**Top-entry take-out robot for large injection moulding presses**

**Who needs it**
- Plants that mould bumpers and dash panels. The robot reaches into the open mould from above, lifts the moulding out, carries it beside the press and lays it flat on a conveyor.
- Each robot is ordered for one press and its mouldings. We expect 30 a year.

**The job**
- Load: 50 kg, gripper included. Mouldings up to 1,600 x 700 mm.
- Take mouldings centred up to 1,100 mm below the top of the fixed platen. Carry them upright with the lower edge at least 750 mm above it.
- Travel: at least 4,000 mm to the side of the press and 1,500 mm along it.
- Turn the moulding 90 degrees, from upright to level.
- Full depth down and up: 4 s at most.
- Repeat a position within 1 mm.

**The place**
- Stands on the fixed platen. Eight M20 threads: a row of three, 220 mm apart, at each end of a 1,130 mm length, and two in the middle, 90 mm apart, side by side across it.
- The press's guard frame, 250 mm below the platen top, may carry load.
- Headroom: 4.9 m above the platen.
- Arm and empty gripper must fit a mould opening of 500 mm.
- Mass: 2.8 t at most.

**Supply and signals**
- 200 V three-phase, 9.5 kW. Air at 5 bar.
- Euromap 67 press interface.

**Safety and duty**
- After a stop or a loss of power the arm stays up and the moulding stays held.
- The press may close only when the arm is out.
- A 90 s cycle, 5,000 h a year. Guides last five years.

**Cost**
- Middle of the market. Price matters, but a standing press costs the customer more.

**Design reasoning**

## What the press asks for

A 700 mm moulding carried 750 mm above the platen has its centre at 1,100 mm. It is taken 1,100 mm below, so the tool needs 2,200 mm of vertical stroke. I give it 2,500, with 4,500 to the side and 1,690 along the press.

The worst load case is full reach. Estimated masses are 230 kg for the traverse carriage, 260 for the twin beams and 354 for the crosswise carriage, arm and load: 844 kg in motion. Their moment about the traverse beam is 9.81 x (354 x 2.41 + 260 x 1.28 - 230 x 0.10) = 11.4 kN m. That twist, more than the weight, shapes the structure.

## Layout: headroom and twist decide

| Choice | Taken | Alternative, and why it loses |
|---|---|---|
| Arm | two stages, 1,250 mm each | One piece must still reach the upper guide, 2.89 m up, when 2.2 m down. Raised, it stands 5.09 m high; 4.9 is allowed |
| Reach along the press | two beams, arm between them | One beam of the same section with the arm 265 mm beside it twists 0.0008 rad, which is 2.7 mm at the tool and changes with reach |
| Traverse beam | closed tube 400 x 240 x 8 | An open H-section 240 mm high has about 1/200 of its torsional stiffness |
| Far end | two posts on the guard frame | The tube alone, loaded 3.9 m out, sags 8 mm and twists 0.0026 rad, about 8 mm at the tool |
| Wrist | air cylinder between two stops | A fourth servo; only two positions are needed |

In the traverse tube the twist gives 11.4e6 / (2 x 392 x 232 x 8) = 8 MPa. Thirteen bulkheads keep it square. Under the far post a long sill reaches to x = -1,920 mm, beyond the moving parts' centre of mass at about -1,180.

Each crosswise beam is a tube of 150 x 250 x 5. Half the arm's weight, 1.74 kN, 2.18 m out bends it 0.9 mm at 14 MPa.

## Guides under a cantilever

The traverse rails are only 320 mm apart, so each front block carries (260 x 1.44 + 354 x 2.57 + 230 x 0.06) x 9.81 / 0.32 / 2 = 20 kN, and each rear block is pulled up with 16 kN. Size 45 roller blocks are rated at 127 kN; with a load factor of 1.5 that is over 10,000 km. The crosswise beams stand directly over the blocks, and the block screws are reached through the beams' open roots.

Crosswise and arm guides are size 25.

## Three drives

| Axis | Needs | Motor gives, rated / peak |
|---|---|---|
| Traverse, 1.5 m/s | 844 kg x 2 m/s² = 1.7 kN | 9.55 x 10 x 0.95 / 0.050 = 1.8 / 5.4 kN |
| Crosswise, 1.2 m/s | 354 kg x 2.5 m/s² = 0.9 kN | 4.77 x 10 x 0.95 / 0.0458 = 1.0 / 2.95 kN |
| Vertical, 1.04 m/s, doubled at the tool | 2.6 kN | 21.5 x 8 x 0.95 / 0.040 = 4.1 / 12 kN |

Traverse and vertical use module 2.5 racks. The crosswise axis uses a 50 mm toothed belt.

Vertically, two 25 mm belts side by side round the middle stage are clamped to the carriage in front and to the inner stage behind, so the inner stage moves twice as far. The drive feels 105 + 2 x 119 = 343 kg, or 3.4 kN. An 80 mm air balancer takes 0.5 x 4,536 = 2.3 kN of it. Accelerating the tool at 5 m/s² adds (105 + 4 x 119) x 2.5 = 1.5 kN. Friction and rotor inertia come on top.

At the motors' peak the traverse reducer would see 270 N m against 210 rated, and the vertical one 480 against 450. The amplifiers therefore limit the current: 210 / 0.050 = 4.2 kN and 450 / 0.040 = 11.2 kN are left, against 1.7 and 2.6 needed.

## When something fails

- **Power:** the vertical brake holds 43 x 8 x 0.95 / 0.040 = 8.2 kN, 2.4 times the arm without its balancer.
- **Traverse overrun:** 844 x 1.5² / 2 = 950 J, into a 2,000 J absorber.
- **Doubling belt breaks:** from a single belt 119 kg would fall up to 1.3 m. With its speed that is about 1,600 J, or 32 kN over 50 mm. A catch on the inner stage lands on an absorber in the steel foot plate. That would still let the arm drop on someone below, and put up to 32 x 40 = 1,280 N m on a reducer rated at 450. So two 25 mm belts run side by side on the same pulleys. The need is still missed: each must be able to hold the arm alone, 119 x (9.81 + 5) = 1.8 kN as it lifts and more in a brake stop, and the robot must stop when one parts. Their strength, the jolt on the belt that is left and a way to sense the break have to be worked out.
- **Press:** "mould area free" closes only while a fail-safe switch sees the middle stage raised or the carriage outside the press. If both doubling belts part, the inner stage can hang in the mould while this contact stays closed: it needs a fail-safe switch of its own.

## Wrist and gripper

The 100 mm cylinder on a 60 mm crank gives 155 N m at the ends of its swing. A load of 50 kg centred 225 mm from the pivot needs 110. Lifting it at 5 m/s² takes 167, against 210 from the 5 kN rod lock. If the power fails on the way down, the brake can stop the tool at up to 2 x (8.2 + 2.3 - 3.4) / 0.581 = 24 m/s², rotor inertia left out. With the load upright that would take 380, so mouldings may only be lowered level, as onto the conveyor, when they hang under the pivot.

Six cups, four swinging jaws and a nest with four pegs hold the moulding. At 0.6 bar the cups pull about 950 N. With friction of 0.5 they cannot carry 38 kg upright while it accelerates, so pegs and jaws must share the load.

## Making 30 a year without a long mill

Apart from a die for the middle stage's profile, no tool pays for itself on the structure, so it is cut, sawn and welded. Whole beams don't fit a small firm's mill. The traverse and crosswise rails and the beam roots are therefore lined up in a jig and bedded in 3 to 3.5 mm of steel-filled epoxy.

| Pieces | Material | Process and what it asks |
|---|---|---|
| Pedestal, riser, carriage plate | S235 | flame- or laser-cut, the pedestal's tubes sawn, welded; holes that must fit are drilled afterwards |
| Traverse beam; crosswise beams | S355; S235 | sawn tube, threads after welding |
| Foot and top plates of the middle stage | S355 | laser-cut, drilled |
| Middle stage | 6061-T6 | sawn extrusion, notched for pulleys |
| Inner stage | 6061-T6 | sawn box tube, drilled |
| Deck, cheeks, front and bottom plates | 6061-T6 | laser-cut; cheeks and front plate milled in one set-up |
| Racks; pinions | 42CrMo4; C45 | cut teeth; hobbed and hardened |
| Trays, boxes, brackets | S235, 5052 sheet | laser-cut, bent; thin sheet takes clinch nuts |
| Box lids | ABS | vacuum-formed over one male tool |
| Corner caps, nest | PA12 | sintered, no tool |

Two tight dowels leave no room for drilling scatter. Most pairs that stay together are reamed through both pieces. The gripper must fit any wrist, and the vertical axis's steel rack grows less than its aluminium stage, so in these two the second dowel sits in a slot.

Motors, reducers, guides, belts, chains, cylinders, absorbers, valves and switches are bought.

## Lines to a moving arm

The amplifiers ride on the traverse carriage, so the traverse chain carries only supply, signals and air. Three more chains serve the crosswise carriage and the two stages. Nine lines run down inside the inner stage. Six go on to four air couplings, a socket and the cylinder's switches, and three feed the wrist cylinder and its lock.

## Assembly and service

1. Bolt the beam to pedestal and props; bed the rails, fit racks and buffers.
2. Add the carriage, its drives, then the crosswise beams and their belt.
3. Build the telescope on a bench and lower it between the beams.
4. Add vertical drive, balancer, wrist, gripper, electrics and covers.

The gripper comes off with four screws. Lubricators feed the traverse blocks and the racks.

## Check against the brief

The model that follows has no sensor for a parted belt, no fail-safe switch on the inner stage and no spring-closed jaws yet; it can't be released without all three, nor before the belts' strength is shown.

| Target | Verdict |
|---|---|
| 50 kg | axes and wrist met by calculation, if mouldings are lowered level; grip to be tested with each moulding |
| Mouldings 1,600 x 700 | to be tested; the gripper is 1,100 mm long |
| 1,100 mm below, 750 above | met: 1,252 below; lower edge at 878 |
| Travel 4,000 and 1,500 | met: 4,500 and 1,690; low down, the far prop's brace limits a 1,600 mm moulding to about 4,250 |
| Turn of 90 degrees | met: 45 to each side of the middle |
| 4 s down and up | met by calculation: 2 x (2.5 / 2.08 + 2.08 / 5) = 3.2 s |
| 90 s cycle | met by calculation: 7.5 s to the side and back, 2 x 3.2 down and up, 3.8 along the press: 18 s, gripping and turning not counted |
| Within 1 mm | to be tested; 0.1 mm of backlash becomes 0.2 at the tool |
| Platen threads, guard frame | met: eight holes on the given pattern; sills 250 mm below the platen top |
| Headroom 4.9 m | met: 4.4 m, hoses included |
| Opening 500 mm | met: 195 behind the pivot and 252 in front while the jaws swing, 447 |
| 2.8 t | estimate 2.15 t, perhaps 2.4 when every weldment is counted; to be weighed |
| 200 V, 9.5 kW | met by calculation: 1.7 x 1.5 + 0.9 x 1.2 + 2.6 x 1.04 = 6.3 kW if all axes accelerate at full speed at once; a third is left for losses and the 24 V supply |
| Air at 5 bar | to be tested: the balancer's regulator must vent about 28 l/s of free air as the arm drops |
| Euromap 67 | socket and terminals provided; signals to be tested with the press |
| Held after a stop or power loss | arm met while both doubling belts are whole, not met if one parts; moulding not met if the air fails too, otherwise open until cups and jaws together are shown to take the brake's jolt on the way down, up to 38 x (9.81 + 24) = 1.3 kN |
| Press closes only with the arm out | not met if both doubling belts part; otherwise interlock provided, to be tested |
| Guides, five years | traverse met: 200,000 cycles x 9 m x 5 = 9,000 km; life of the size 25 guides to be calculated from their loads and catalogue ratings |
| 30 a year, middle price | not costed; bought parts and shop hours still to be priced |

Weak spots: if the air supply fails, the cups have no vacuum reserve. The jaws must close by spring and open by air, from valves that vent when a stop cuts their current, and hold 38 x (9.81 + 5) = 563 N without the cups. At the tips of four 30 mm hooks that is 563 / 4 x 0.03 = 4.2 N m a jaw, and the 20 mm cylinders give 1.7: larger fingers and their springs have to be worked out, and any weight they gain comes off the moulding's share of the 50 kg. Epoxy beds cost fitting time, and match-marked pairs need their spares reamed to the mate.

design.py (build123d, millimetres) builds the pieces and their assembly, and ends with product, the parts list, where each made piece names the folder of its shop programs. Its other words: bodies: what moves as one, the first standing still; joins: how the copies of a body hold; joints: a tree, each at 0 in the pose drawn; stops: copies that meet at the end of a range; loops: pins that close a linkage; couples: gears, screws, belts and cables; cables: drawn only; order: each copy with the way it comes from, and how far; show: about six seconds of the product at work; stands: false if it is held, hung or bolted down; mounted: what a wall, door or bench holds; slings: cloth or cord fast to two bodies; part_of: the larger machine; yearly: how many are made in a year; spec: the ratings, loads, sizes and flows of such a product; drives: what moves each axis; tools: tool points with their payload; tolerances: datums, sizes and fits that matter, by piece. Part 1 of 6:

FILE: design.py
"""Twin-beam telescopic take-out robot for a large injection moulding press.

x runs along the press, from the tip of the twin beams to their root; y runs along the traverse beam, from the pedestal
to the posts. Heights (_Z) count from the top of the press's fixed platen.
"""

import functools
import itertools
import math
from collections import defaultdict

from build123d import *


PLATEN = 250  # top of the platen above the guard frame that the props stand on

TRAVERSE = (0, 4500)
CROSSWISE = (-20, 1670)
STAGE = (-10, 1240)  # each of the two stages: 2,500 at the tool
FLIP = (-45, 45)  # tool facing down, tool facing the moving platen
JAW_SWING = (0, 90)  # shut, open

# Pedestal
BEAM_X, RISER_Y = 200, 500  # middle of pedestal, riser and beam
BASE_W, BASE_L, BASE_T = 520, 1200, 30
FLANGE_W, FLANGE_L, FLANGE_T, FOOT_T = 500, 1100, 30, 25
COLUMN_D, COLUMN_WALL, COLUMN_H, COLUMN_GAP = 355.6, 6, 1160, 600
RIB_W, RIB_T = 30, 16
FIN_W, FIN_T, FIN_ANGLE, GUSSET_H = 100, 8, 63, 600
FOOT_Z = BASE_T + COLUMN_H + FLANGE_T
RISER_Z = FOOT_Z + FOOT_T

# Riser, web and traverse beam
BEAM_W, BEAM_H, BEAM_WALL, TUBE_R = 400, 240, 8, 10
BEAM_Y, BEAM_L, BEAM_Z = -170, 5840, 1850
BEAM_TOP = BEAM_Z + BEAM_H
RISER_L, RISER_H, RISER_T, INSET = 1000, BEAM_Z - RISER_Z, 6, 4
HATCH_L, HATCH_H, HATCH_Z, HATCH_LAP = 530, 350, 1525, 35
RISER_OUTLET = (-120, RISER_H - 75)  # the cables leave for the chain
WEB_L, WEB_W, WEB_T, WEB_ROOT, WEB_TIP = 2575, 300, 6, 400, 190
WEB_SLOPE = math.atan2(WEB_ROOT - WEB_TIP, WEB_L)
WEB_POCKETS, POCKET_H = [(1515, 1690), (2175, 2280)], 60  # for the lifting slings
BULKHEAD_T, BULKHEAD_PLAY, BULKHEAD_YS = 10, 0.5, (3, 500, 997, 1560, 2020, 2500, 3060, 3572, 3890, 4300, 4790, 5235, 5480)  # they keep the tube square
PLUG_D, PLUG_XS = 20, (-173, -147, 147, 173)  # each bulkhead is plug-welded through these holes, under the rail seats and opposite them
SPARE_YS, SPARE_Z = (1435, 1510, 1670), 1945  # spare threads in the beam's face
SEAT_W, SEAT_H = 55, 15
BED_T = 3  # no mill takes a whole beam, so rails and root flanges are lined up in a jig and bedded in steel-filled epoxy
RAIL_XS, RAIL_Y = (40, 360), -125
STOP_W, STOP_T, STOP_H = 50, 20, 110
STRIKE_X, STRIKE_W, STRIKE_L, STRIKE_H = 242, 50, 80, 60  # what the carriage's shock absorbers meet
DOG_W, DOG_L, DOG_H, DOG_LEAD = 25, 240, 35, 200  # a dog is seen so far before its end of the stroke
ZONE_X, ZONE_W, ZONE = 303, 12, (1500, 4560)  # over this part of the traverse the arm is outside the press
TRAY_Y, TRAY_L, TRAY_W, TRAY_Z, TRAY_T = 450, 2400, 225, 1953, 3  # two lengths behind the beam

# Sockets: place along the connector panel, cut-out, M4 holes
SOCKETS = {
    "Supply socket": (-170, (35, 82), (32, 103), (2, 3)),  # housing size 16 B
    "Press interface socket": (-70, (48, 74), (42, 92), (5, 10)),  # Euromap 67: 50 contacts in a housing of size 32 A
    "Pendant socket": (30, (35, 48), (32, 70), (4, 6)),  # housing size 6 B
}
BUTTON_X = 150  # the emergency stop beside them
MAIN_AT, MAIN_OPENING, MAIN_DEPTH, MAIN_HOLES = (-140, 101), (110, 66), 80, (126, 50)  # the main switch over the supply socket: place, cut-out, depth, M4 holes

# Props
POST_X, POST_YS, POST_W, POST_WALL, POST_CAP_T = 100, (3890, 5480), 80, 3, 10
SILL_H, SILL_LS = 60, (560, 2060)
BRACE_W, BRACE_RISES = 50, (360, 1890)
SILL_TOP = SILL_H - PLATEN

# End covers: height, nose beyond the end face, set-back of the slanted top, width of a corner cap
COVER_T, COVER_R, COVER_CREASE, COVER_REACH, CHEEK_REACH = 3, 12, 70, 19, 200
BEAM_COVER = dict(height=BEAM_H, nose=95, back=40, cap=55)

# Profile rails and blocks: catalogue sizes; tapped is the depth of a block's threads, bed the epoxy under a rail that has it
GUIDE_45 = dict(w=45, h=40, pitch=105, sunk=17, block_w=120, block_l=175, body_l=130, top=60, under=10, across=100, along=80, tapped=18, bed=3.5)
GUIDE_25 = dict(w=23, h=22, pitch=60, sunk=9, block_w=48, block_l=84, body_l=58, top=40, under=5.5, across=35, along=35, tapped=8, bed=BED_T)
TRAVERSE_RAIL_L, CROSS_RAIL_L, ARM_RAIL_L = 5500, 2260, 1900

# Shock absorbers: thread, stroke, button to body, whole length, and where the nut or holder begins
SAFETY_ABSORBER = dict(d=45, stroke=50, nose=75, length=195, seat=105)
CROSS_ABSORBER = dict(d=25, stroke=25, nose=40, length=140, seat=55)
WRIST_ABSORBER = dict(d=20, stroke=15, nose=12, length=105, seat=48)
ABSORBER_PITCH, ABSORBER_PLAY, RING_NUT, CROSS_NUT = 1.5, 0.5, (58, 10), (32, 8)

# Racks, pinions, servo motors and reducers
MODULE, BACKLASH, RACK_TEETH, RACK_W, RACK_H = 2.5, 0.1, 200, 25, 30  # the backlash comes off the pinions alone
TOOTH = math.pi * MODULE
RACK_L, RACK_PITCH_H, RACK_HOLE_H = RACK_TEETH * TOOTH, RACK_H - MODULE, 11
RACK_HOLES = [RACK_L * (k + 0.5) / 8 for k in range(8)]
RACK_DOWELS = (RACK_L / 8, 7 * RACK_L / 8)
RACK_SEAT_H, PINION_FILLET = 35, 0.5
TRAVERSE_TEETH, VERTICAL_TEETH = 40, 32
REDUCER_115 = dict(side=115, ratio=10, pilot=110, circle=130, screw=8, length=140, shaft=32, shoulder=19, end=70, key=10, key_top=19, hub=60, hub_l=54)
REDUCER_142 = dict(side=142, ratio=8, pilot=130, circle=165, screw=10, length=175, shaft=40, shoulder=18, end=92, key=12, key_top=23, hub=68, hub_l=76)
MOTOR_130 = dict(side=130, pilot=110, circle=145, screw=8, shaft=24, flange=12)
MOTOR_180 = dict(side=180, pilot=114.3, circle=200, screw=12, shaft=28, flange=18)
TRAVERSE_MOTOR_L, CROSS_MOTOR_L, VERTICAL_MOTOR_L, MOTOR_SHAFT_L = 270, 225, 265, 50
BUFFER_D, BUFFER_H, BUFFER_STUD = 40, 30, 12
SWITCH_L = 75

# Toothed belts 8M-50 and 8M-25, and their pulleys
ARM_BELT_W, ARM_BELT_GAP = 25, 0.5  # two belts side by side carry the inner stage
PULLEY_TEETH, BELT_PITCH, BELT_W, BELT_T, PULLEY_W, GROOVE_D, GROOVE_H = 36, 8, 50, 2.2, 52, 5.2, 3.4
PULLEY_PD = PULLEY_TEETH * BELT_PITCH / math.pi
PULLEY_R = 45.15
BELT_BACK = PULLEY_R + BELT_T
RIM_D, RIM_BORE, RIM_T, RIM_CIRCLE, RIM_ANGLES = 98, 54, 3, 68, (60, 180, 300)  # the flanges that keep a belt on its pulley
CLAMP_L, CLAMP_W, CLAMP_T, CLAMP_ACROSS, CLAMP_ALONG, CLAMP_TEETH = 112, 76, 13, 63, 64, 14  # seven teeth for each end of a belt
CLAMP_DOWELS = 90
IDLER_D, IDLER_SLOT, NOTCH_W, NOTCH_L, NOTCH_R, IDLER_END, DRAW_Y = 20, 8, 60, 114, 9, 57, 51
PIN_PLAY, SLEEVE_PLAY, RING_GRIP, LEAD_IN = 0.04, 0.2, 0.02, 0.5  # pins are f7 in H7; turning outer rings sit in N7
SLOT_W = IDLER_D + SLEEVE_PLAY
IDLER_FLOAT = 0.4  # end float of a pulley and its spacers in their notch
IDLER_SPACER_L = (NOTCH_W - PULLEY_W - IDLER_FLOAT) / 2
BEARING_6004, BEARING_6006 = (20, 27, 42, 12), (30, 40, 55, 13)  # bore, inner ring, outside, width

# Traverse carriage
MID_Y = 375  # middle of the carriage, the twin beams and the arm
CARRIAGE_X, CARRIAGE_W, CARRIAGE_L, CARRIAGE_T = -40, 480, 900, 22
LAND_W, LAND_DEPTH = 200, 0.5  # two lands on its underside are ground for the blocks after welding
RAIL_Z = BEAM_TOP + SEAT_H + GUIDE_45["bed"]
CARRIAGE_Z = RAIL_Z + GUIDE_45["top"] - LAND_DEPTH
CARRIAGE_TOP = CARRIAGE_Z + CARRIAGE_T
BUFFER_Z, BUFFER_NOTCH, BUFFER_GAP = 2175, 10, 35  # the buffers help in the last 15 mm of the absorbers' stroke
STOP_REACH = CARRIAGE_L / 2 - BUFFER_NOTCH + BUFFER_GAP + BUFFER_H
STOP_YS = (MID_Y - STOP_REACH + TRAVERSE[0], MID_Y + STOP_REACH + TRAVERSE[1])  # the rail seats run from stop to stop
BLOCK_W, BLOCK_L, BLOCK_H, BLOCK_Y, BLOCK_AXIS = 86, 60, 72, 185, 40  # the blocks that carry the absorbers
PINION_X, MOTOR_PLATE_W, MOTOR_PLATE_T = 235, 180, 10
BRIDGE_T, BRIDGE_H, BRIDGE_Y, BRIDGE_L = 12, 195, 193, 395
BRIDGE_NOTCH, BRIDGE_THREADS = (494, 559, 80), ((252, 451), (2235, 2255))
DRIVE_X, FORK_L, TIP_FORK_W, TIP_DRAW_Y = 62, 135, 96, 39
BELT_Y = BRIDGE_Y + BRIDGE_T - REDUCER_115["shoulder"] - PULLEY_W / 2
GREASER_AT, GREASER_W, GREASER_H, GREASE_Y, GREASE_HOLE_D = (385, 245), 90, 170, 216, 12  # the carriage's lubricator, and the holes for its lines

# Twin beams
TWIN_GAP, TWIN_W, TWIN_H, TWIN_WALL = 680, 150, 250, 5
TWIN_YS = (MID_Y - TWIN_GAP / 2, MID_Y + TWIN_GAP / 2)
ROOT_T, ROOT_W, ROOT_X, ROOT_L, TWIN_ROOT = 20, 220, -30, 460, 400
TWIN_Z = CARRIAGE_TOP + BED_T + ROOT_T
TWIN_TOP = TWIN_Z + TWIN_H
TWIN_TIP, END_T, TIE_T = -2560, 12, 15
TWIN_JOINT = -2360  # a whole beam is too long for the mill, so its windows are cut in a nose that is butt-welded on
STRUT_W, STRUT_H, STRUT_WALL, STRUT_Z, STRUT_VENT, STRUT_VENT_D = 110, 40, 4, 2335, (12, 180), 18
STRUT_HOLES, STRUT_HOLE_D = [(18, -10), (18, 20)], 6
TIE_X = TWIN_TIP - END_T
WINDOW_X, WINDOW_L, WINDOW_Z, WINDOW_H = -2421, 90, 2416, 56
NOSE_HOLES, NOSE_HOLE_D = [(22, -3), (82, -3)], 8.5  # they hold the nose on the mill, and the strut hides them
OUTLET_XS, OUTLET_Z, OUTLET_D = (-20, -70, -120, -170), 2290, 40  # the lines pass from the near beam to its tray with their plugs on
TIP_PULLEY_X = TIE_X + IDLER_END
PADS, PAD_L, PAD_T = (-2500, -1240), 70, 10
CROSS_RAIL_X, STRIP_W, STRIP_H = -2416, 30, 10
CROSS_STOP_W, CROSS_STOP_T, CROSS_STOP_H, CROSS_STOP_AXIS = 36, 40, 48, 25
TIP_COVER = dict(height=TWIN_H, nose=45, back=25, cap=125)
DRIP_X, DRIP_T, DRIP_LIP, DRIP_IN, DRIP_OUTS = (-2580, -45), 2, 22, 90, (310, 200)  # from the beam's middle

# Driver box
BOX_X, BOX_W, BOX_L, BOX_H, BOX_R = 420, 740, 926, 305, 38
BEARER_W, BEARER_H, BEARER_L = 40, 20, 720
BOX_Z, FLOOR_T, WRAP_T = TWIN_TOP + BEARER_H, 3, 2
LID_W, LID_H, LID_Z, LID_DEPTH, LID_LAP, LID_CREASE, LID_SLANT, LID_T, LID_DRAFT = 756, 346, 2449, 92, 10, 110, 52, 2.8, 4
LID_FACE = BOX_L / 2 - LID_LAP + LID_DEPTH
LID_LEAN = math.atan2(LID_SLANT, LID_H - LID_CREASE)
LID_PANEL, LID_STEP, LID_SCREWS = 680, 3, 540  # the middle of the face stands proud of its two ends
TAB_W, TAB_R, TAB_SCREW, TAB_END, SEAL_W, SEAL_T = 40, 15, 290, 272, 8, 4.5  # tabs of the hood hold the top of each lid, which closes on a seal
FAN_Y, FAN_Z, FAN_W, FAN_D, FAN_HOLES, FILTER_W, FILTER_T = -265, 170, 120, 38, 105, 140, 14
MOTOR_OPENING, COLLAR_LAP, COLLAR_PLAY = (-105, 72, 72), 20, 1  # round the traverse motor, from its axis
BOARD_L, BOARD_W, BOARD_T, BOARD_HOLES, STANDOFF_H = 110, 80, 1.6, (100, 70), 10
TERMINAL_PITCH, TERMINAL_ROW, TERMINAL_END, TERMINAL_H = 5.08, 33, 48, 12
INLET_D, FLOOR_INLETS = 64, [(305, -20), (-35, -235), (-218, 142)]  # from the traverse chain, to the near beam, to the crosswise motor

# Crosswise carriage
DECK_X, DECK_L, DECK_T = (-830, -220), 832, 20
DECK_Z = TWIN_TOP + STRIP_H + BED_T + GUIDE_25["top"]
DECK_TOP = DECK_Z + DECK_T
DECK_BLOCKS = (-660, -300)
PLATE_T, FRONT_X, CHEEK_X, CHEEK_STEP, CHEEK_Z, CHEEK_TOP = 20, -690, -550, -630, 2320, 2900
GUSSET_GAP, GUSSET_L, SPOT_FACE = 530, 460, 2  # two gussets carry the arm's moment to the rear blocks
GUIDE_ZS, PINION_Z, ANCHOR_Z, ANCHOR_X, STRIKER_X = (2370, 2850), 2720, 2835, -635, -480
BALANCER_X, BALANCER_Y, BALANCER_D, BALANCER_L, BALANCER_BORE, BALANCER_ROD = -555, 575, 88, 1660, 80, 25
JUNCTION_X, JUNCTION_Y, JUNCTION_Z, JUNCTION_W, JUNCTION_D, JUNCTION_H, SHEET_T = -422, -45, 2465, 305, 190, 267, 2
VALVE_X, VALVE_W, VALVE_L, VALVE_Z = -772, 115, 200, 2360
REGULATOR_AT, REGULATOR_W, REGULATOR_H = (-775, 600), 60, 120  # on the deck
FITTING_D, FITTING_L, ELBOW_L = 24, 25, 22  # push-in fittings for 16 mm tube
LINE_SLOT, CHAIN_SLOT, ARM_SLOT = (40, 166, 12), (90, 40, 8), (60, 90, 12)  # where the lines leave the junction box and enter the arm
MAST_T, VALVE_PORTS, LINE_SLOT_X = 4, [(x, y) for y in (-62, -42, -22, -2) for x in (-11, 11)], -318
FEED_Y, TAKE_OFF_Y, FEED_H, TAKE_OFF_H = 26, 56, 30, 44  # the manifold's fittings for the supply and for the balancer

# Telescope
MIDDLE_X, MIDDLE_D, MIDDLE_W, MIDDLE_Z, MIDDLE_L = -585, 60, 156, 2190, 2050
MIDDLE_WALL, MIDDLE_VOIDS = 10, [(-62, -42), (-27, 27), (42, 62)]  # the screws of the guide blocks pass through the webs
WING_W, WING_T, WING_X = 190, 16, (15, 130)  # two wings reach back beside the inner stage and make the section a channel
ARM_RAIL_X, WING_SCREWS, SPARE_ZS = -597, (92, 107, 122), (3815, 3875)
MIDDLE_FRONT, MIDDLE_BACK, MIDDLE_TOP = MIDDLE_X - MIDDLE_D / 2, MIDDLE_X + MIDDLE_D / 2, MIDDLE_Z + MIDDLE_L
PULLEY_ZS = (MIDDLE_Z + IDLER_END, MIDDLE_TOP - IDLER_END)
CHEEK_Y = MIDDLE_W / 2 + GUIDE_25["top"] + PLATE_T / 2  # from the arm's middle
ANCHOR_T = MIDDLE_X - BELT_BACK - FRONT_X
BELT_Z = DECK_Z - ANCHOR_T - BELT_BACK
RACK_BACK, ARM_RACK_Z = 42, PINION_Z - 25.5 * TOOTH
RACK_SLOT_AT = (RACK_BACK + RACK_HOLE_H, ARM_RACK_Z - MIDDLE_Z + RACK_DOWELS[1])  # the steel rack's upper dowel shifts along a slot in the aluminium stage
PINION_Y = MID_Y + RACK_BACK + RACK_PITCH_H + VERTICAL_TEETH * MODULE / 2
PILLAR_D, PILLAR_H = 25, 70
CAP_W, CAP_H, CAP_D, CAP_NOTCH = 130, 105, 30, (80, 25)  # the notch lets the belt anchor in while the buffer gives
INNER_D, INNER_W, INNER_WALL, INNER_Z, INNER_L = 90, 150, 8, 1935, 2340
INNER_FRONT = MIDDLE_BACK + GUIDE_25["top"]
INNER_X = INNER_FRONT + INNER_D / 2
INNER_RAIL_Y, INNER_GUIDE_ZS, INNER_CLAMP_Z = 52, (2350, 2650), 4065
CATCH_AT, CATCH_X, CATCH_D, CATCH_W, CATCH_H = (-428, MID_Y + 112), -436, 30, 55, 160  # if both belts let go, the catch lands on an absorber in the foot plate
POST_TIE_T, POST_TIE_X, TIE_ZS, TIE_H, CAM_T, CAM_FLAG = 5, -510, (2200, 2720), 190, 3, 24
TIE_Y = MID_Y - WING_W / 2 - POST_TIE_T
CAM_POST_X, CAM_POST_W, CAM_POST_L, CAM_ZS, CAM_L, CAM_W = -370, 30, 1780, (3665, 3915), 130, 75
RAISED_Z = 2600  # the cam and safety switch that tell the mould area relay that the arm is up
HANGER_T, HANGER_H = 5, 60
JOINT_W, JOINT_L, JOINT_T, EXTENSION_L = 130, 238, 12, 276
HEAD_Z = INNER_Z - 2 * JOINT_T - EXTENSION_L - PLATE_T
ARM_HOLE_D, ARM_HOLE_X, ARM_HOLE_Z = 32, 10, 50

# Wrist
PIVOT_Z, PIVOT_D, FORK_W, FORK_X, FORK_DROP = 1228, 35, 200, (-70, 98), 50  # FORK_X from the pivot
CRANK, CRANK_PIN_D, CYLINDER_PIN = 60, 20, (45, 352)
SWIVEL_GAP, SWIVEL_REACH, TOOL_FLANGE_T, TOOL_FLANGE = 60, 113, 12, (356, 260)
COVER_Z, BEARING_CAP_D, BEARING_CAP_T, BEARING_CAP_RECESS = 1340, 80, 8, 2
ABSORBER_ARM, STOP_ARM, STOP_SCREW, HOLDER_ARMS, HOLDER_SCREWS, HOLDER_SECTION = 150, 116, (80, 7.5), (80, 190), (95, 176), (36, 30)  # from the pivot
GRIPPER_SCREWS, GRIPPER_DOWELS = (330, 140), [(75, 0), (-75, 30)]  # the screws lie outside the nest, and the dowels fit one way round only
JOURNAL_D, JOURNAL_L = BEARING_6006[0] + 0.014, BEARING_6006[3] + 0.2  # m5

# Gripper, in the frame of the tool: x up the plate, y along the bars, z out of the face
TOOL_Z, TOOL_T, TOOL_PLATE = SWIVEL_REACH + TOOL_FLANGE_T, 10, (380, 310)
TOOL_FACE = TOOL_Z + TOOL_T
BAR, LONG_BAR_L, LONG_BAR_X, CROSS_BAR_L, CROSS_BAR_Y = 30, 1100, 305, 660, 140
HOLDER_L, HOLDER_W, HOLDER_T = 55, 28, 6
CUPS = [(1, 400), (1, 85), (1, -340), (-1, 450), (-1, 0), (-1, -420)]  # which long bar, where along it
FINGERS = [(1, 355), (1, -295), (-1, 205), (-1, -340)]
NEST_L, NEST_W, NEST_H, PEG_AT, PEG_H, NEST_WALL = 310, 230, 30, (98, 48), 80, 4
LIMITER_D, LIMITER_HEAD, LIMITER_HEAD_T, LIMITER_PLAY = 10, 16, 2, 0.5  # headed steel sleeves take the load of the nest's screws
STEM_D, BAR_WASHER_D, BAR_WASHER_T = 16, 17, 3
STEM_THREAD, STEM_PORT = (-52, 28), 10  # each cup is set to the moulding between two nuts, as far out as 6 mm beyond the pegs
JAW_PIVOT, JAW_W, JAW_PIN = 70, 10, 5
NEST_RIB_W, NEST_RIB_T = 3, 2

# Cable chains: width, height, link pitch, least bend radius, and the path as (length, turn) from the first end
CHAIN_END, CHAIN_PLATE, CHAIN_LEAN = 70, 6, 9


def bend_of(radius, turn):
    return radius * math.radians(abs(turn)), turn


TALL_X, TALL_Y, TALL_Z, TALL_RS, TALL_BACK = -450, 215, 4000, (170, 280), 800
TALL_RUN = (JUNCTION_Y - 25 - TALL_Y + TALL_RS[0] + TALL_RS[1] * math.cos(math.radians(CHAIN_LEAN)) - TALL_BACK * (1 - math.cos(math.radians(CHAIN_LEAN)))) / math.sin(math.radians(CHAIN_LEAN))
SMALL_YS = (TIE_Y - CAM_POST_W - 15, 40)
CHAINS = {
    "Cable carrier chain traverse": dict(w=150, h=50, link=75, r=100, path=[(2230, 0), bend_of(120, 180), (2400, 0)], sides=(-1, 1)),
    "Cable carrier chain crosswise": dict(w=160, h=60, link=80, r=125, path=[(1200, 0), bend_of(127, 180), (950, 0)], sides=(-1, 1)),
    "Cable carrier chain tall": dict(w=100, h=50, link=62, r=125, sides=(-1, 1),
                                     path=[(70, 0), bend_of(TALL_RS[0], 90), bend_of(TALL_RS[1], 90 + CHAIN_LEAN), (TALL_RUN, 0), bend_of(TALL_BACK, -CHAIN_LEAN), (80, 0)]),
    "Cable carrier chain small": dict(w=50, h=30, link=45, r=75, path=[(250, 0), bend_of((SMALL_YS[0] - SMALL_YS[1]) / 2, 180), (910, 0)], sides=(-1, -1)),
}

# Metric screws: pitch, head, clearance hole; ISO 7380 head and its height. Screws and set screws go in with medium threadlocker.
PITCH = {3: 0.5, 4: 0.7, 5: 0.8, 6: 1, 8: 1.25, 10: 1.5, 12: 1.75, 16: 2, 20: 2.5}
HEAD = {3: 5.5, 4: 7, 5: 8.5, 6: 10, 8: 13, 10: 16, 12: 18, 16: 24, 20: 30}
CLEARANCE = {3: 3.2, 4: 4.5, 5: 5.5, 6: 6.6, 8: 9, 10: 11, 12: 13.5, 16: 17.5, 20: 22}
BUTTON = {4: (7.6, 2.2), 5: (9.5, 2.75), 6: (10.5, 3.3), 8: (14, 4.4)}
CLINCH, CLINCH_SHEET = {4: (5.4, 7.9, 2), 5: (6.4, 8.7, 2), 6: (8.7, 11, 4)}, 4  # shank, body and height of the nuts that sheet up to this thickness takes
THIN_NUTS = {12: (1, 18, 6), 16: (1.5, 24, 8), 20: (1.5, 30, 10)}  # ISO 4035: pitch, flats, height
SUNK_HEAD, STUD_D, STUD_L, LUG_T, LUG_L = 6.72, 5, 16, 1, 22  # ISO 10642 M3; flush-head studs and their ring terminals
DOWEL_L = {8: 20, 10: 40}  # ISO 2338 m6 in H7
DOWEL_SLOT, DOWEL_SLOT_W = 2, {d: d + 0.06 for d in DOWEL_L}  # where the second dowel of a pair stands in a slot: its travel, and the width

X, Y, Z = Vector(1, 0, 0), Vector(0, 1, 0), Vector(0, 0, 1)
CUT, BOTH = Mode.SUBTRACT, (-1, 1)


# ---------------------------------------------------------------- features, used inside BuildPart
def slab(x0, x1, y0, y1, z0, z1, mode=Mode.ADD):
    with Locations((min(x0, x1), min(y0, y1), min(z0, z1))):
        Box(abs(x1 - x0), abs(y1 - y0), abs(z1 - z0), align=Align.MIN, mode=mode)


def rod(d, starts, way, length, mode=Mode.ADD):
    """Cylinders from one point, or from each of a list of points."""
    with Locations(*[Plane(start, z_dir=way) for start in (starts if isinstance(starts, list) else [starts])]):
        Cylinder(d / 2, length, align=(Align.CENTER, Align.CENTER, Align.MIN), mode=mode)


def outline(*corners):
    """A sketch through corners (u, v) or (u, v, radius)."""
    with BuildSketch() as sketch:
        Polygon(*[corner[:2] for corner in corners], align=None)
        for corner in corners:
            if len(corner) > 2 and corner[2]:
                fillet(sketch.vertices().sort_by_distance((*corner[:2], 0))[0], corner[2])
    return sketch.sketch


def oblong(u0, u1, v0, v1, r=0):
    return outline((u0, v0, r), (u1, v0, r), (u1, v1, r), (u0, v1, r))


def centred(w, h, r=0):
    return oblong(-w / 2, w / 2, -h / 2, h / 2, r)


def folded(t, r, *points):
    """The section of a bent sheet: one face runs through the points, the metal lies to their left; r is the inside radius."""
    ways = [(Vector(b[:2]) - Vector(a[:2])).normalized() for a, b in zip(points, points[1:])]
    right, left = [], []
    for point, a, b in zip(points, ways[:1] + ways, ways + ways[-1:]):
        across = Vector(point[:2]) + Z.cross(a + b) * (t / (1 + a.dot(b)))
        turn, inside = a.cross(b).Z, point[2] if len(point) > 2 else r
        radii = (0, 0) if abs(turn) < 1e-9 else (inside + t, inside) if turn > 0 else (inside, inside + t)
        right.append((*point[:2], radii[0]))
        left.append((across.X, across.Y, radii[1]))
    return outline(*right, *left[::-1])


def prism(axis, sketch, start, end, mode=Mode.ADD):
    """Extrudes a sketch along an axis. Its u, v are y, z along "x"; x, z along "y"; x, y along "z"."""
    plane, way = {"x": (Plane.YZ, X), "y": (Plane.XZ, Y), "z": (Plane.XY, Z)}[axis]
    extrude(Pos(way * min(start, end)) * (plane * sketch), amount=abs(end - start), dir=way, mode=mode)


def box_tube(axis, w, h, wall, r, start, end):
    prism(axis, centred(w, h, r), start, end)
    prism(axis, centred(w - 2 * wall, h - 2 * wall, max(r - wall, 0)), start, end, CUT)


def turned(*corners, mode=Mode.ADD):
    """Revolves an outline of (radius, z) about z."""
    revolve(Plane.XZ * outline(*corners), Axis.Z, mode=mode)


def grid(xs, ys, zs):
    """Every point that these coordinates give; each is a number or several."""
    return list(itertools.product(*[v if hasattr(v, "__iter__") else [v] for v in (xs, ys, zs)]))


def either(middle, gap):
    return middle - gap / 2, middle + gap / 2


def on_square(circle, z):
    return grid(either(0, circle / math.sqrt(2)), either(0, circle / math.sqrt(2)), z)


def walk(path, s):
    """Point and heading (radians) at s along a chain's path."""
    x = y = heading = 0
    for length, turn in path:
        run, rate = min(s, length), math.radians(turn) / length
        if rate:
            x, y = x + (math.sin(heading + rate * run) - math.sin(heading)) / rate, y - (math.cos(heading + rate * run) - math.cos(heading)) / rate
        else:
            x, y = x + run * math.cos(heading), y + run * math.sin(heading)
        heading, s = heading + rate * run, s - run
    return x, y, heading


def along(chain, s, aside=0):
    """The point at s along a chain (counted back from its far end if negative), so far to the inside of its loop."""
    x, y, heading = walk(chain["path"], s % (chain_length(chain) + 1e-9))
    return x - aside * math.sin(heading), y + aside * math.cos(heading)


def chain_length(chain):
    return sum(length for length, _ in chain["path"])


# ---------------------------------------------------------------- places and fastenings
AT = defaultdict(list)  # piece: the place of each copy
BODY = {}  # copy: the body that carries it
HOLES, TAPS = defaultdict(dict), defaultdict(dict)  # piece: its clearance holes and its threads, in its own frame
SCREW_SETS = []  # the screws, nuts or dowels of one fastening, the way they come from, and the copies that must be there first
PRESSED = []  # each clinch nut, stud, dowel and grommet, and the copy that grips it
ASIDE = {}  # the first screw of a fastening: what is pushed out of its way
SCREWS = {}  # piece: standard, diameter, length


def at(x=0, y=0, z=0, x_dir=X, z_dir=Z):
    return Plane((x, y, z + PLATEN), x_dir, z_dir).location


def spot(frame, point):
    return (frame * Pos(*point)).position


def facing(frame, way):
    return spot(frame, way) - frame.position


def place(body, piece, *places):
    """Puts copies of a piece on a body, and gives their names."""
    names = [f"{piece}-{len(AT[piece]) + k + 1}" for k in range(len(places))]
    AT[piece] += places
    BODY.update(dict.fromkeys(names, body))
    return names


def named(copy):
    return copy if copy in BODY else copy + "-1"


def place_of(copy):
    piece, _, number = named(copy).rpartition("-")
    return AT[piece][int(number) - 1]


def note(table, copy, point, way, *sizes):
    """Enters a hole, given in the product's frame, under its piece; copies share their holes."""
    back = place_of(copy).inverse()
    entry = (spot(back, point), facing(back, way), *sizes)
    table[named(copy).rpartition("-")[0]].setdefault(tuple(round(v, 1) + 0 for v in (*entry[0], *entry[1], sizes[0])), entry)


def tap(copy, point, way, d, engaged, wall=None, pitch=None):
    """A thread right through a wall, or blind with room for the tap."""
    pitch = pitch or PITCH[d]
    depth = wall or math.ceil(engaged + 2 * pitch)
    note(TAPS, copy, point, way, d, pitch, depth, None if wall else math.ceil(depth + 3 * pitch))


def screws(size, points, way, grip, through, into, wall=None, kind="Screw", over=(), sunk=0, frame=at(), after=()):
    """Screws with their heads at these points of a frame: through some copies over the grip, then into another.
    over: copies that get a hole for the head, so deep as sunk; after: other copies that must be there first."""
    d, length = map(int, size[1:].split("x"))
    piece, way = f"{kind} {size}", facing(frame, way)
    SCREWS[piece] = ({"Screw": "ISO4762", "Anchor screw": "ISO4762", "Button screw": "ISO7380", "Countersunk screw": "ISO10642", "Set screw": "ISO4026"}[kind], d, length)
    heads, clinched = [spot(frame, point) for point in points], wall and wall <= CLINCH_SHEET
    for head in heads:
        for copy in through:
            note(HOLES, copy, head, way, CLEARANCE[d], grip)
        for copy in over:
            note(HOLES, copy, head, -way, HEAD[d] + (1 if d < 10 else 2), sunk)
        if clinched:
            note(HOLES, into, head + way * grip, way, CLINCH[d][0], wall)
        elif into:
            tap(into, head + way * grip, way, d, length - grip, wall)
    if clinched:
        press(f"Clinch nut M{d}", [head + way * (grip + wall) for head in heads], way, 6, into)
    copies = place(BODY[named(into or through[0])], piece, *[Plane(head, z_dir=-way).location for head in heads])
    SCREW_SETS.append((copies, -way, length + max(sunk, -grip) + 5, {named(c) for c in (*through, *after, into or through[0])}))
    return copies


def fit(piece, points, way, travel, on, after=(), x_dir=None):
    """Small parts that go on a copy from the side that way points to; with a negative travel, from the other side."""
    copies = place(BODY[named(on)], piece, *[Plane(origin=point, x_dir=x_dir, z_dir=way).location for point in points])
    SCREW_SETS.append((copies, way * math.copysign(1, travel), abs(travel), {named(c) for c in (on, *after)}))
    return copies


def press(piece, points, way, travel, into, after=(), x_dir=None):
    copies = fit(piece, points, way, travel, into, after, x_dir)
    PRESSED.extend((copy, named(into)) for copy in copies)
    return copies


def studs(points, way, sheet, grip, held):
    """Studs with their heads flush in the far face of a sheet, and lock nuts on what they hold."""
    for point in points:
        note(HOLES, sheet, point, way, STUD_D, grip)
    copies = press("Stud", points, way, -STUD_L - 2, sheet)
    fit("Lock nut", [point + way * grip for point in points], way, STUD_L, sheet, [held, *copies])


def dowels(d, points, way, into, into_t, other, other_t, frame=at(), after=(), between=(), slotted=False):
    """Dowels that stand half out of one plate, at these points of its face, and locate the other. slotted: the other takes the last of them in a slot."""
    points, way = [spot(frame, point) for point in points], facing(frame, way)
    for point in points:
        note(HOLES, into, point, -way, d, into_t)
    for point in points[:-1] if slotted else points:
        for copy in (*between, other):
            note(HOLES, copy, point, way, d, other_t)
    press(f"Dowel {d}x{DOWEL_L[d]}", [point - way * DOWEL_L[d] / 2 for point in points], way, DOWEL_L[d], into, after)


def screw_holes(piece):
    """Cuts the holes that the fastenings ask of a piece."""
    tools = [Solid.make_cylinder(d / 2, length, Plane(start, z_dir=way)) for start, way, d, length in HOLES[piece].values()]
    for start, way, d, pitch, depth, drilled in TAPS[piece].values():
        core = tap_drill(d, pitch) / 2
        corners = [(d / 2, depth), (core, depth), (core, drilled), (0, drilled + core / math.tan(math.radians(59)))] if drilled else [(d / 2, depth), (0, depth)]
        section = Face(Wire.make_polygon([(r, 0, z) for r, z in [(0, 0), (d / 2, 0), *corners]]))
        tools.append(Plane(start, z_dir=way) * Solid.revolve(section, 360, Axis.Z))
    if tools:
        add(tools, mode=CUT)


def tap_drill(d, pitch):
    return round(d - pitch + 0.01, 1)


def threads_of(piece):
    return [dict(male=False, d=d, pitch=pitch, **{"from": start, "to": start + way * depth}) for start, way, d, pitch, depth, _ in TAPS[piece].values()]


def guide(size, rail, rail_body, frame, length, screw, seat, wall, block, block_body, spots, bed=None):
    """A profile rail with a screw in every hole, on its seat or on a bed over it, and blocks at these spots along it."""
    bed_t = size["bed"] if bed else 0
    through = place(rail_body, rail, frame) + (place(rail_body, bed, frame * Pos(0, 0, -bed_t)) if bed else [])
    holes = [length % size["pitch"] / 2 + k * size["pitch"] for k in range(length // size["pitch"] + 1)]
    head = size["h"] - size["sunk"]
    blocks, reach = place(block_body, block, *[frame * Pos(s, 0, 0) for s in spots]), size["block_l"]
    for covered in (False, True):  # the blocks are slid aside for the screws under them
        row = [s for s in holes if covered == any(abs(s - middle) < 0.6 * reach for middle in spots)]
        first, *_ = screws(screw, grid(row, 0, head), -Z, head + bed_t, through, seat, wall, over=through[:1], sunk=size["sunk"], frame=frame)
    ASIDE[first] = {"aside": dict.fromkeys(blocks, list(facing(frame, X) * math.copysign(2 * reach, length / 2 - spots[0])))}
    return blocks


def block_screws(size, screw, blocks, plate, grip, **more):
    for block in blocks:
        screws(screw, grid(either(0, size["along"]), either(0, size["across"]), size["top"] + grip), -Z, grip, [plate], block, size["tapped"], frame=place_of(block), **more)


def servo_drive(axis, body, frame, reducer, motor, plate, plate_t, wheel, wheel_radius):
    """Reducer, motor and the keyed wheel on the output. The frame lies on the reducer's flange, z along its shaft."""
    size, output, rotor = reducer["side"], f"{axis.lower()} wheel", f"{axis.lower()} rotor"
    (housing,), (shaft,), (hub,) = place(body, f"Reducer {size}", frame), place(output, f"Reducer {size} output", frame), place(rotor, f"Reducer {size} input", frame)
    seat = frame * Pos(0, 0, -reducer["length"])
    (case,) = place(body, f"{axis} motor", seat)
    place(rotor, f"{axis} motor rotor", seat)
    place(output, wheel, frame * Pos(0, 0, reducer["shoulder"]))
    screws("M8x25" if reducer["screw"] == 8 else "M10x35", on_square(reducer["circle"], plate_t), -Z, plate_t, [plate], housing, frame=frame)
    screws("M8x25" if motor["screw"] == 8 else "M12x35", on_square(motor["circle"], -motor["flange"]), Z, motor["flange"], [case], housing, frame=seat)
    screws("M6x25", [(21, -12, 24)], Y, 13, [hub], hub, 20, over=[hub, housing], sunk=100, frame=seat, after=[case])  # closes the input's clamping hub
    top = reducer["key_top"] + 10
    screws("M8x10", [(top, 0, reducer["shoulder"] + 14)], -X, top - wheel_radius, [], wheel, wheel_radius - reducer["key_top"] + 1, "Set screw", frame=frame, after=[shaft])


def rims(pulley, middle):
    """A flange on each face of a pulley."""
    for turn in (0, 180):
        face = middle * Rot(turn, 0, 0) * Pos(0, 0, PULLEY_W / 2)
        (rim,) = place(BODY[named(pulley)], "Pulley flange", face)
        screws("M3x10", [(x, y, RIM_T) for x, y in RIM_HOLES], -Z, RIM_T, [], pulley, kind="Countersunk screw", frame=face, after=[rim])


def idler(body, wheel, frame, end_plate, plate_t, shaft="Idler shaft", draw_y=DRAW_Y, fork=()):
    """A pulley on two bearings. z lies along the shaft, x points to the plate whose two screws draw the belt tight."""
    width = BEARING_6004[3]
    rims(*place(wheel, "Idler pulley", frame), frame)
    seats = [frame * Pos(0, 0, z) for z in (-PULLEY_W / 2, PULLEY_W / 2 - width)]
    place(wheel, "Bearing 6004 outer ring", *seats)
    place(body, "Bearing 6004 inner ring", *seats)
    place(body, "Idler spacer", frame * Pos(0, 0, -PULLEY_W / 2 - IDLER_SPACER_L), frame * Pos(0, 0, PULLEY_W / 2))
    (shaft,) = place(body, shaft, frame)
    grip = IDLER_END + plate_t - IDLER_D / 2
    screws("M8x90" if plate_t > 15 else "M8x80", grid(IDLER_END + plate_t, 0, either(0, 2 * draw_y)), -X, grip, [end_plate, *fork], shaft, IDLER_D, frame=frame)


def belt_clamp(body, frame, spacer, spacer_t, size, plate, plate_t, belt, **more):
    """The frame lies on the back of the belt: x along it, z away from its teeth. The clamp closes on its block beside the belt, metal to metal."""
    (toothed,), (block,) = place(body, "Belt clamp", frame * Pos(0, 0, -CLAMP_T)), place(body, spacer, frame)
    dowels(8, grid(either(0, CLAMP_DOWELS), 0, spacer_t), Z, block, spacer_t, plate, plate_t, frame)  # both take the pull: reamed through block and plate, bolted together
    screws(size, grid(either(0, CLAMP_ALONG), either(0, CLAMP_ACROSS), spacer_t + plate_t), -Z, spacer_t + plate_t, [plate, block], toothed, CLAMP_T, frame=frame, after=[belt], **more)


def buffer(body, frame, into, wall=None):
    """The frame lies on the face that carries it."""
    place(body, "Buffer", frame)
    tap(into, frame.position, facing(frame, -Z), 8, BUFFER_STUD, wall)


def safety_absorber(body, tip, into, wall):
    """It stands in a plain bore between two ring nuts. The frame lies on its button, z along its body."""
    copies, way, seat = place(body, "Safety absorber", tip), facing(tip, Z), SAFETY_ABSORBER["seat"]
    fit("Ring nut", [spot(tip, (0, 0, seat - RING_NUT[1]))], way, -seat, *copies)
    fit("Ring nut", [spot(tip, (0, 0, seat + wall))], way, SAFETY_ABSORBER["length"] - seat - wall + 2, into, copies)


def switch(body, tip, into, reach, wall, piece="Proximity switch"):
    """An inductive switch with its face at tip, z along its barrel; the wall that holds it begins so far behind."""
    copies, back = place(body, piece, tip), spot(tip, (0, 0, reach + wall))
    tap(into, back, facing(tip, -Z), 12, wall, wall, pitch=1)
    fit("Thin nut M12", [back], facing(tip, Z), SWITCH_L - reach - wall + 2, into, copies)


def earth(sheet, sheet_t, point, way, toward):
    """An earth stud with its ring terminal; gives the last two corners of the wire."""
    point = Vector(point) + PLATEN * Z
    (lug,) = place(BODY[named(sheet)], "Earth lug", Plane(point + way * sheet_t, toward, way).location)
    studs([point], way, sheet, sheet_t + LUG_T, lug)
    SCREW_SETS.insert(-1, ([lug], way, STUD_L, {named(sheet)}))
    return spot(place_of(lug), (LUG_L + 25, 0, 3)), spot(place_of(lug), (LUG_L, 0, 3))


def end_cover(body, kind, frame, cover, width, into, screw_at, wall):
    """Two corner caps and the panel between them. The frame lies at the foot of the end face, y toward the beam."""
    (left,), (right,) = place(body, f"{kind} cap left", frame * Pos(-width / 2, 0, 0)), place(body, f"{kind} cap right", frame * Pos(width / 2, 0, 0))
    (panel,) = place(body, f"{kind} panel", frame)
    edge = width / 2 - cover["cap"]
    for copy, xs in ((left, [-edge - 18]), (right, [edge + 18]), (panel, either(0, 2 * edge - 60))):
        for z, way in ((-COVER_T, Z), (cover["height"] + COVER_T, -Z)):
            screws("M5x10" if wall else "M5x12", grid(xs, screw_at, z), way, COVER_T, [copy], into, wall, "Button screw", frame=frame)


def chain(name, body, frame, first, second, flush=False):
    """A cable chain with each end screwed to a (copy, wall); flush: the first end sits on studs."""
    place(body, name, frame)
    size = CHAINS[name]
    for spots, side, (copy, wall) in zip(((20, 50), (-20, -50)), size["sides"], (first, second)):
        way = (Vector(along(size, spots[0], side)) - Vector(along(size, spots[0])))
        heads = [(*along(size, s, side * (size["h"] / 2 - CHAIN_PLATE)), 0) for s in spots]
        if flush and copy == first[0]:
            studs([spot(frame, Vector(head) + way * (CHAIN_PLATE + wall)) for head in heads], facing(frame, -way), copy, CHAIN_PLATE + wall, name)
            for head in heads:
                note(HOLES, name, spot(frame, head), facing(frame, way), CLEARANCE[STUD_D], CHAIN_PLATE)
        else:
            screws("M5x12" if wall else "M5x16", heads, way, CHAIN_PLATE, [name], copy, wall, frame=frame)


def board(body, frame, sheet, sheet_t):
    """The interface board on four pressed-in standoffs. The frame lies on the far face of the sheet."""
    (copy,) = place(body, "Interface board", frame * Pos(0, 0, STANDOFF_H))
    for point in grid(either(0, BOARD_HOLES[0]), either(0, BOARD_HOLES[1]), 0):
        (standoff,) = place(body, "Standoff", frame * Pos(*point))
        note(HOLES, sheet, spot(frame, point), facing(frame, Z), 4.2, sheet_t)
        screws("M3x6", [(*point[:2], STANDOFF_H + BOARD_T)], -Z, BOARD_T, [copy], None, frame=frame, after=[standoff])


RIM_HOLES = [(RIM_CIRCLE / 2 * math.cos(a), RIM_CIRCLE / 2 * math.sin(a)) for a in map(math.radians, RIM_ANGLES)]

# Pedestal, riser and beam
COLUMNS = [at(BEAM_X, y, BASE_T) for y in either(RISER_Y, COLUMN_GAP)]
place("frame", "Base plate", at(BEAM_X, RISER_Y))
place("frame", "Column", *COLUMNS)
place("frame", "Column rib", *[column * Rot(0, 0, a) * Pos(COLUMN_D / 2, 0, 0) for column in COLUMNS for a in (0, 180)])
place("frame", "Column fin", *[column * Rot(0, 0, a) * Pos(COLUMN_D / 2, 0, 0) for column in COLUMNS for a in (FIN_ANGLE, 180 - FIN_ANGLE)])
place("frame", "Column gusset", *[column * Rot(0, 0, -a) * Pos(COLUMN_D / 2, 0, 0) for column in COLUMNS for a in (FIN_ANGLE, 180 - FIN_ANGLE)])
place("frame", "Pedestal flange", at(BEAM_X, RISER_Y, FOOT_Z - FLANGE_T))
place("frame", "Riser foot", at(BEAM_X, RISER_Y, FOOT_Z))
place("frame", "Riser front", at(INSET, RISER_Y, RISER_Z))
place("frame", "Riser back", at(BEAM_W - INSET - RISER_T, RISER_Y, RISER_Z))
place("frame", "Riser end", at(BEAM_X, 0, RISER_Z), at(BEAM_X, RISER_L - RISER_T, RISER_Z))
place("frame", "Riser gusset", *[at(0, y, RISER_Z) for y in either(RISER_Y, 680)])
place("frame", "Web side", at(INSET, RISER_L, BEAM_Z), at(WEB_W - WEB_T, RISER_L, BEAM_Z))
place("frame", "Web floor", at(INSET + WEB_T, RISER_L, BEAM_Z - WEB_ROOT) * Rot(math.degrees(WEB_SLOPE), 0, 0) * Pos(0, WEB_T * math.tan(WEB_SLOPE), 0))
place("frame", "Web end", at(INSET + WEB_T, RISER_L + WEB_L - WEB_T, BEAM_Z))
place("frame", "Traverse beam", at(BEAM_X, BEAM_Y, BEAM_Z + BEAM_H / 2))
place("frame", "Bulkhead", *[at(BEAM_X, y, BEAM_Z + BEAM_WALL) for y in BULKHEAD_YS])
for z_, way_ in ((BEAM_Z, Z), (BEAM_TOP, -Z)):
    for point_ in grid([BEAM_X + x for x in PLUG_XS], BULKHEAD_YS, z_):
        note(HOLES, "Traverse beam", spot(at(), point_), way_, PLUG_D, BEAM_WALL)
for point_ in grid(0, SPARE_YS, SPARE_Z):
    tap("Traverse beam", spot(at(), point_), X, 6, BEAM_WALL, BEAM_WALL)
screws("M20x70", grid(either(BEAM_X, 440), either(RISER_Y, 1130), BASE_T) + grid(BEAM_X, either(RISER_Y, 1130), BASE_T) + grid(either(BEAM_X, 90), RISER_Y, BASE_T),
       -Z, BASE_T, ["Base plate"], None, kind="Anchor screw", after=["Pedestal flange"])  # into the platen
for row_ in (grid(either(BEAM_X, 446), (60, 330, 670, 940), RISER_Z), grid(either(BEAM_X, 260), -24, RISER_Z)):
    screws("M16x50", row_, -Z, FOOT_T, ["Riser foot"], "Pedestal flange", FLANGE_T)
dowels(10, [(BEAM_X - 223, RISER_Y - 305, FOOT_Z), (BEAM_X + 223, RISER_Y + 305, FOOT_Z)], Z, "Pedestal flange", FLANGE_T, "Riser foot", FOOT_T)  # reamed through both, bolted together after welding
press("Riser grommet", [spot(place_of("Riser back"), (RISER_T, *RISER_OUTLET))], X, 20, "Riser back", ["Web end"])
place("frame", "Riser cover", at(INSET - SHEET_T, RISER_Y, HATCH_Z))
place("frame", "Connector panel", at(BEAM_W - INSET, RISER_Y, HATCH_Z))
for cover_, wall_, x_, way_ in (("Riser cover", "Riser front", INSET - SHEET_T, X), ("Connector panel", "Riser back", BEAM_W - INSET + SHEET_T, -X)):
    screws("M6x10", grid(x_, either(RISER_Y, HATCH_L - HATCH_LAP), either(HATCH_Z, HATCH_H - HATCH_LAP)), way_, SHEET_T, [cover_], wall_, RISER_T, "Button screw")
PANEL = at(BEAM_W - INSET + SHEET_T, RISER_Y, HATCH_Z, Y, X)

for piece_, (x_, _, holes_, _) in SOCKETS.items():
    place("frame", piece_, PANEL * Pos(x_, 0, 0))
    screws("M4x12", grid(either(x_, holes_[0]), either(0, holes_[1]), 4), -Z, 4, [piece_], "Connector panel", SHEET_T, frame=PANEL)
place("frame", "Emergency stop", PANEL * Pos(BUTTON_X, 0, 0))
screws("M5x10", grid(BUTTON_X, either(0, 130), 4), -Z, 4, ["Emergency stop"], "Connector panel", SHEET_T, frame=PANEL)
place("frame", "Emergency stop button", place_of("Emergency stop"))
MAIN_SWITCH = PANEL * Pos(*MAIN_AT, 0)
place("frame", "Main switch", MAIN_SWITCH)
place("frame", "Main switch handle", MAIN_SWITCH)
screws("M4x12", grid(either(0, MAIN_HOLES[0]), either(0, MAIN_HOLES[1]), 4), -Z, 4, ["Main switch"], "Connector panel", SHEET_T, frame=MAIN_SWITCH)
PANEL_EARTH = earth("Connector panel", SHEET_T, (BEAM_W - INSET + SHEET_T, RISER_Y - 185, HATCH_Z - 105), -X, Z)
RISER_EARTH = earth("Riser back", RISER_T, (BEAM_W - INSET, RISER_Y - 290, HATCH_Z - 105), -X, Z)
REGULATOR = at(BEAM_W - INSET, 50, 1760, Y, X)
PRESSURE_PORT = REGULATOR * Plane((68, 45, 66), X, Y).location
for piece_, frame_ in (("Filter regulator", REGULATOR), ("Shut-off valve", REGULATOR), ("Pressure switch", PRESSURE_PORT)):
    place("frame", piece_, frame_)
tap("Shut-off valve", PRESSURE_PORT.position, -Z, 10, 8, pitch=1)
screws("M6x12", grid(either(0, 64), 62, 4), -Z, 4, ["Filter regulator"], "Riser back", RISER_T, frame=REGULATOR)
screws("M6x12", grid(either(70, 36), -22, 4), -Z, 4, ["Shut-off valve"], "Riser back", RISER_T, frame=REGULATOR)
end_cover("frame", "Beam", at(BEAM_X, BEAM_Y, BEAM_Z), BEAM_COVER, BEAM_W, "Traverse beam", 10, BEAM_WALL)
end_cover("frame", "Beam", at(BEAM_X, BEAM_Y + BEAM_L, BEAM_Z, -X), BEAM_COVER, BEAM_W, "Traverse beam", 10, BEAM_WALL)
for y_ in (TRAY_Y, TRAY_Y + TRAY_L):
    (tray_,) = place("frame", "Traverse chain tray", at(BEAM_W, y_, TRAY_Z))
    screws("M6x10", grid(BEAM_W + TRAY_T, range(y_ + 300, y_ + TRAY_L, 600), TRAY_Z + 85), -X, TRAY_T, [tray_], "Traverse beam", BEAM_WALL)

# Props
for y_, size_ in zip(POST_YS, ("Short", "Long")):
    place("frame", "Post", at(POST_X, y_, SILL_TOP))
    (cap_,) = place("frame", "Post cap", at(POST_X, y_, BEAM_Z - POST_CAP_T))
    place("frame", f"{size_} sill", at(POST_X + POST_W / 2, y_, SILL_TOP - SILL_H / 2))
    place("frame", f"{size_} brace", at(POST_X - POST_W / 2, y_, SILL_TOP + BRACE_RISES[size_ == "Long"], -X - Z, X - Z))
    screws("M8x20", grid(either(POST_X, 70), either(y_, 124), BEAM_Z - POST_CAP_T), Z, POST_CAP_T, [cap_], "Traverse beam", BEAM_WALL)
place("frame", "Cross sill", at(POST_X, POST_YS[0] + POST_W / 2, SILL_TOP - SILL_H / 2))

# Traverse axis
place("carriage", "Carriage plate", at(CARRIAGE_X, MID_Y, CARRIAGE_Z))
for y_, beam_, up_ in zip(TWIN_YS, ("Near beam", "Far beam"), (1, -1)):
    place("carriage", beam_, at(TWIN_JOINT, y_, TWIN_Z + TWIN_H / 2))
    bed_ = place("carriage", "Flange bed", at(ROOT_X, y_, CARRIAGE_TOP + BED_T / 2, X, up_ * Z))
    (flange_,) = place("carriage", "Root flange", at(ROOT_X, y_, TWIN_Z - ROOT_T / 2, X, up_ * Z))
    screws("M12x40", grid((-10, 110, 280, 410), either(y_, ROOT_W - 40), TWIN_Z), -Z, ROOT_T + BED_T, [flange_, *bed_], "Carriage plate", CARRIAGE_T - LAND_DEPTH)
    out_ = math.copysign(ROOT_W / 2 - 20, y_ - MID_Y)
    dowels(10, [(195, y_ + out_, CARRIAGE_TOP), (320, y_ - out_, CARRIAGE_TOP)], Z, "Carriage plate", CARRIAGE_T, flange_, ROOT_T + BED_T, after=["Drive bracket"], between=bed_)
for x_ in RAIL_XS:
    (seat_,) = place("frame", "Traverse rail seat", at(x_, STOP_YS[0], BEAM_TOP))
    blocks_ = guide(GUIDE_45, "Traverse rail", "frame", at(x_, RAIL_Y, RAIL_Z, Y), TRAVERSE_RAIL_L, "M12x40", seat_, SEAT_H, "Guide block 45", "carriage", [y - RAIL_Y for y in TWIN_YS], "Traverse rail bed")
    for k_, (block_, beam_) in enumerate(zip(blocks_, ("Near beam", "Far beam")), 1):
        block_screws(GUIDE_45, "M12x35", [block_], "Carriage plate", CARRIAGE_T - LAND_DEPTH, over=[f"Root flange-{k_}", f"Flange bed-{k_}"], sunk=ROOT_T + BED_T)
        for point_ in grid([x for x in either(x_, GUIDE_45["across"]) if x < TWIN_ROOT], either(TWIN_YS[k_ - 1], GUIDE_45["along"]), TWIN_Z):
            note(HOLES, beam_, spot(at(), point_), Z, HEAD[12] + 2, TWIN_WALL)  # the blocks' screws are reached from the beam's open root
RACK_X, RACK_Y = PINION_X - TRAVERSE_TEETH * MODULE / 2 - RACK_PITCH_H, MID_Y - 16.5 * TOOTH
place("frame", "Rack seat", at(RACK_X, RACK_Y, BEAM_TOP))
for k_ in (1, 2, 3):
    (rack_,) = place("frame", "Rack", at(RACK_X, RACK_Y + k_ * RACK_L, BEAM_TOP + RACK_SEAT_H, -Y))
    screws("M8x40", grid(RACK_HOLES, RACK_HOLE_H, RACK_W), -Z, RACK_W, [rack_], "Rack seat", frame=place_of(rack_))
    dowels(10, grid(RACK_DOWELS, RACK_HOLE_H, 0), Z, "Rack seat", RACK_SEAT_H, rack_, RACK_W, frame=place_of(rack_), after=["Traverse stop"])  # reamed from a jig that runs on the rails
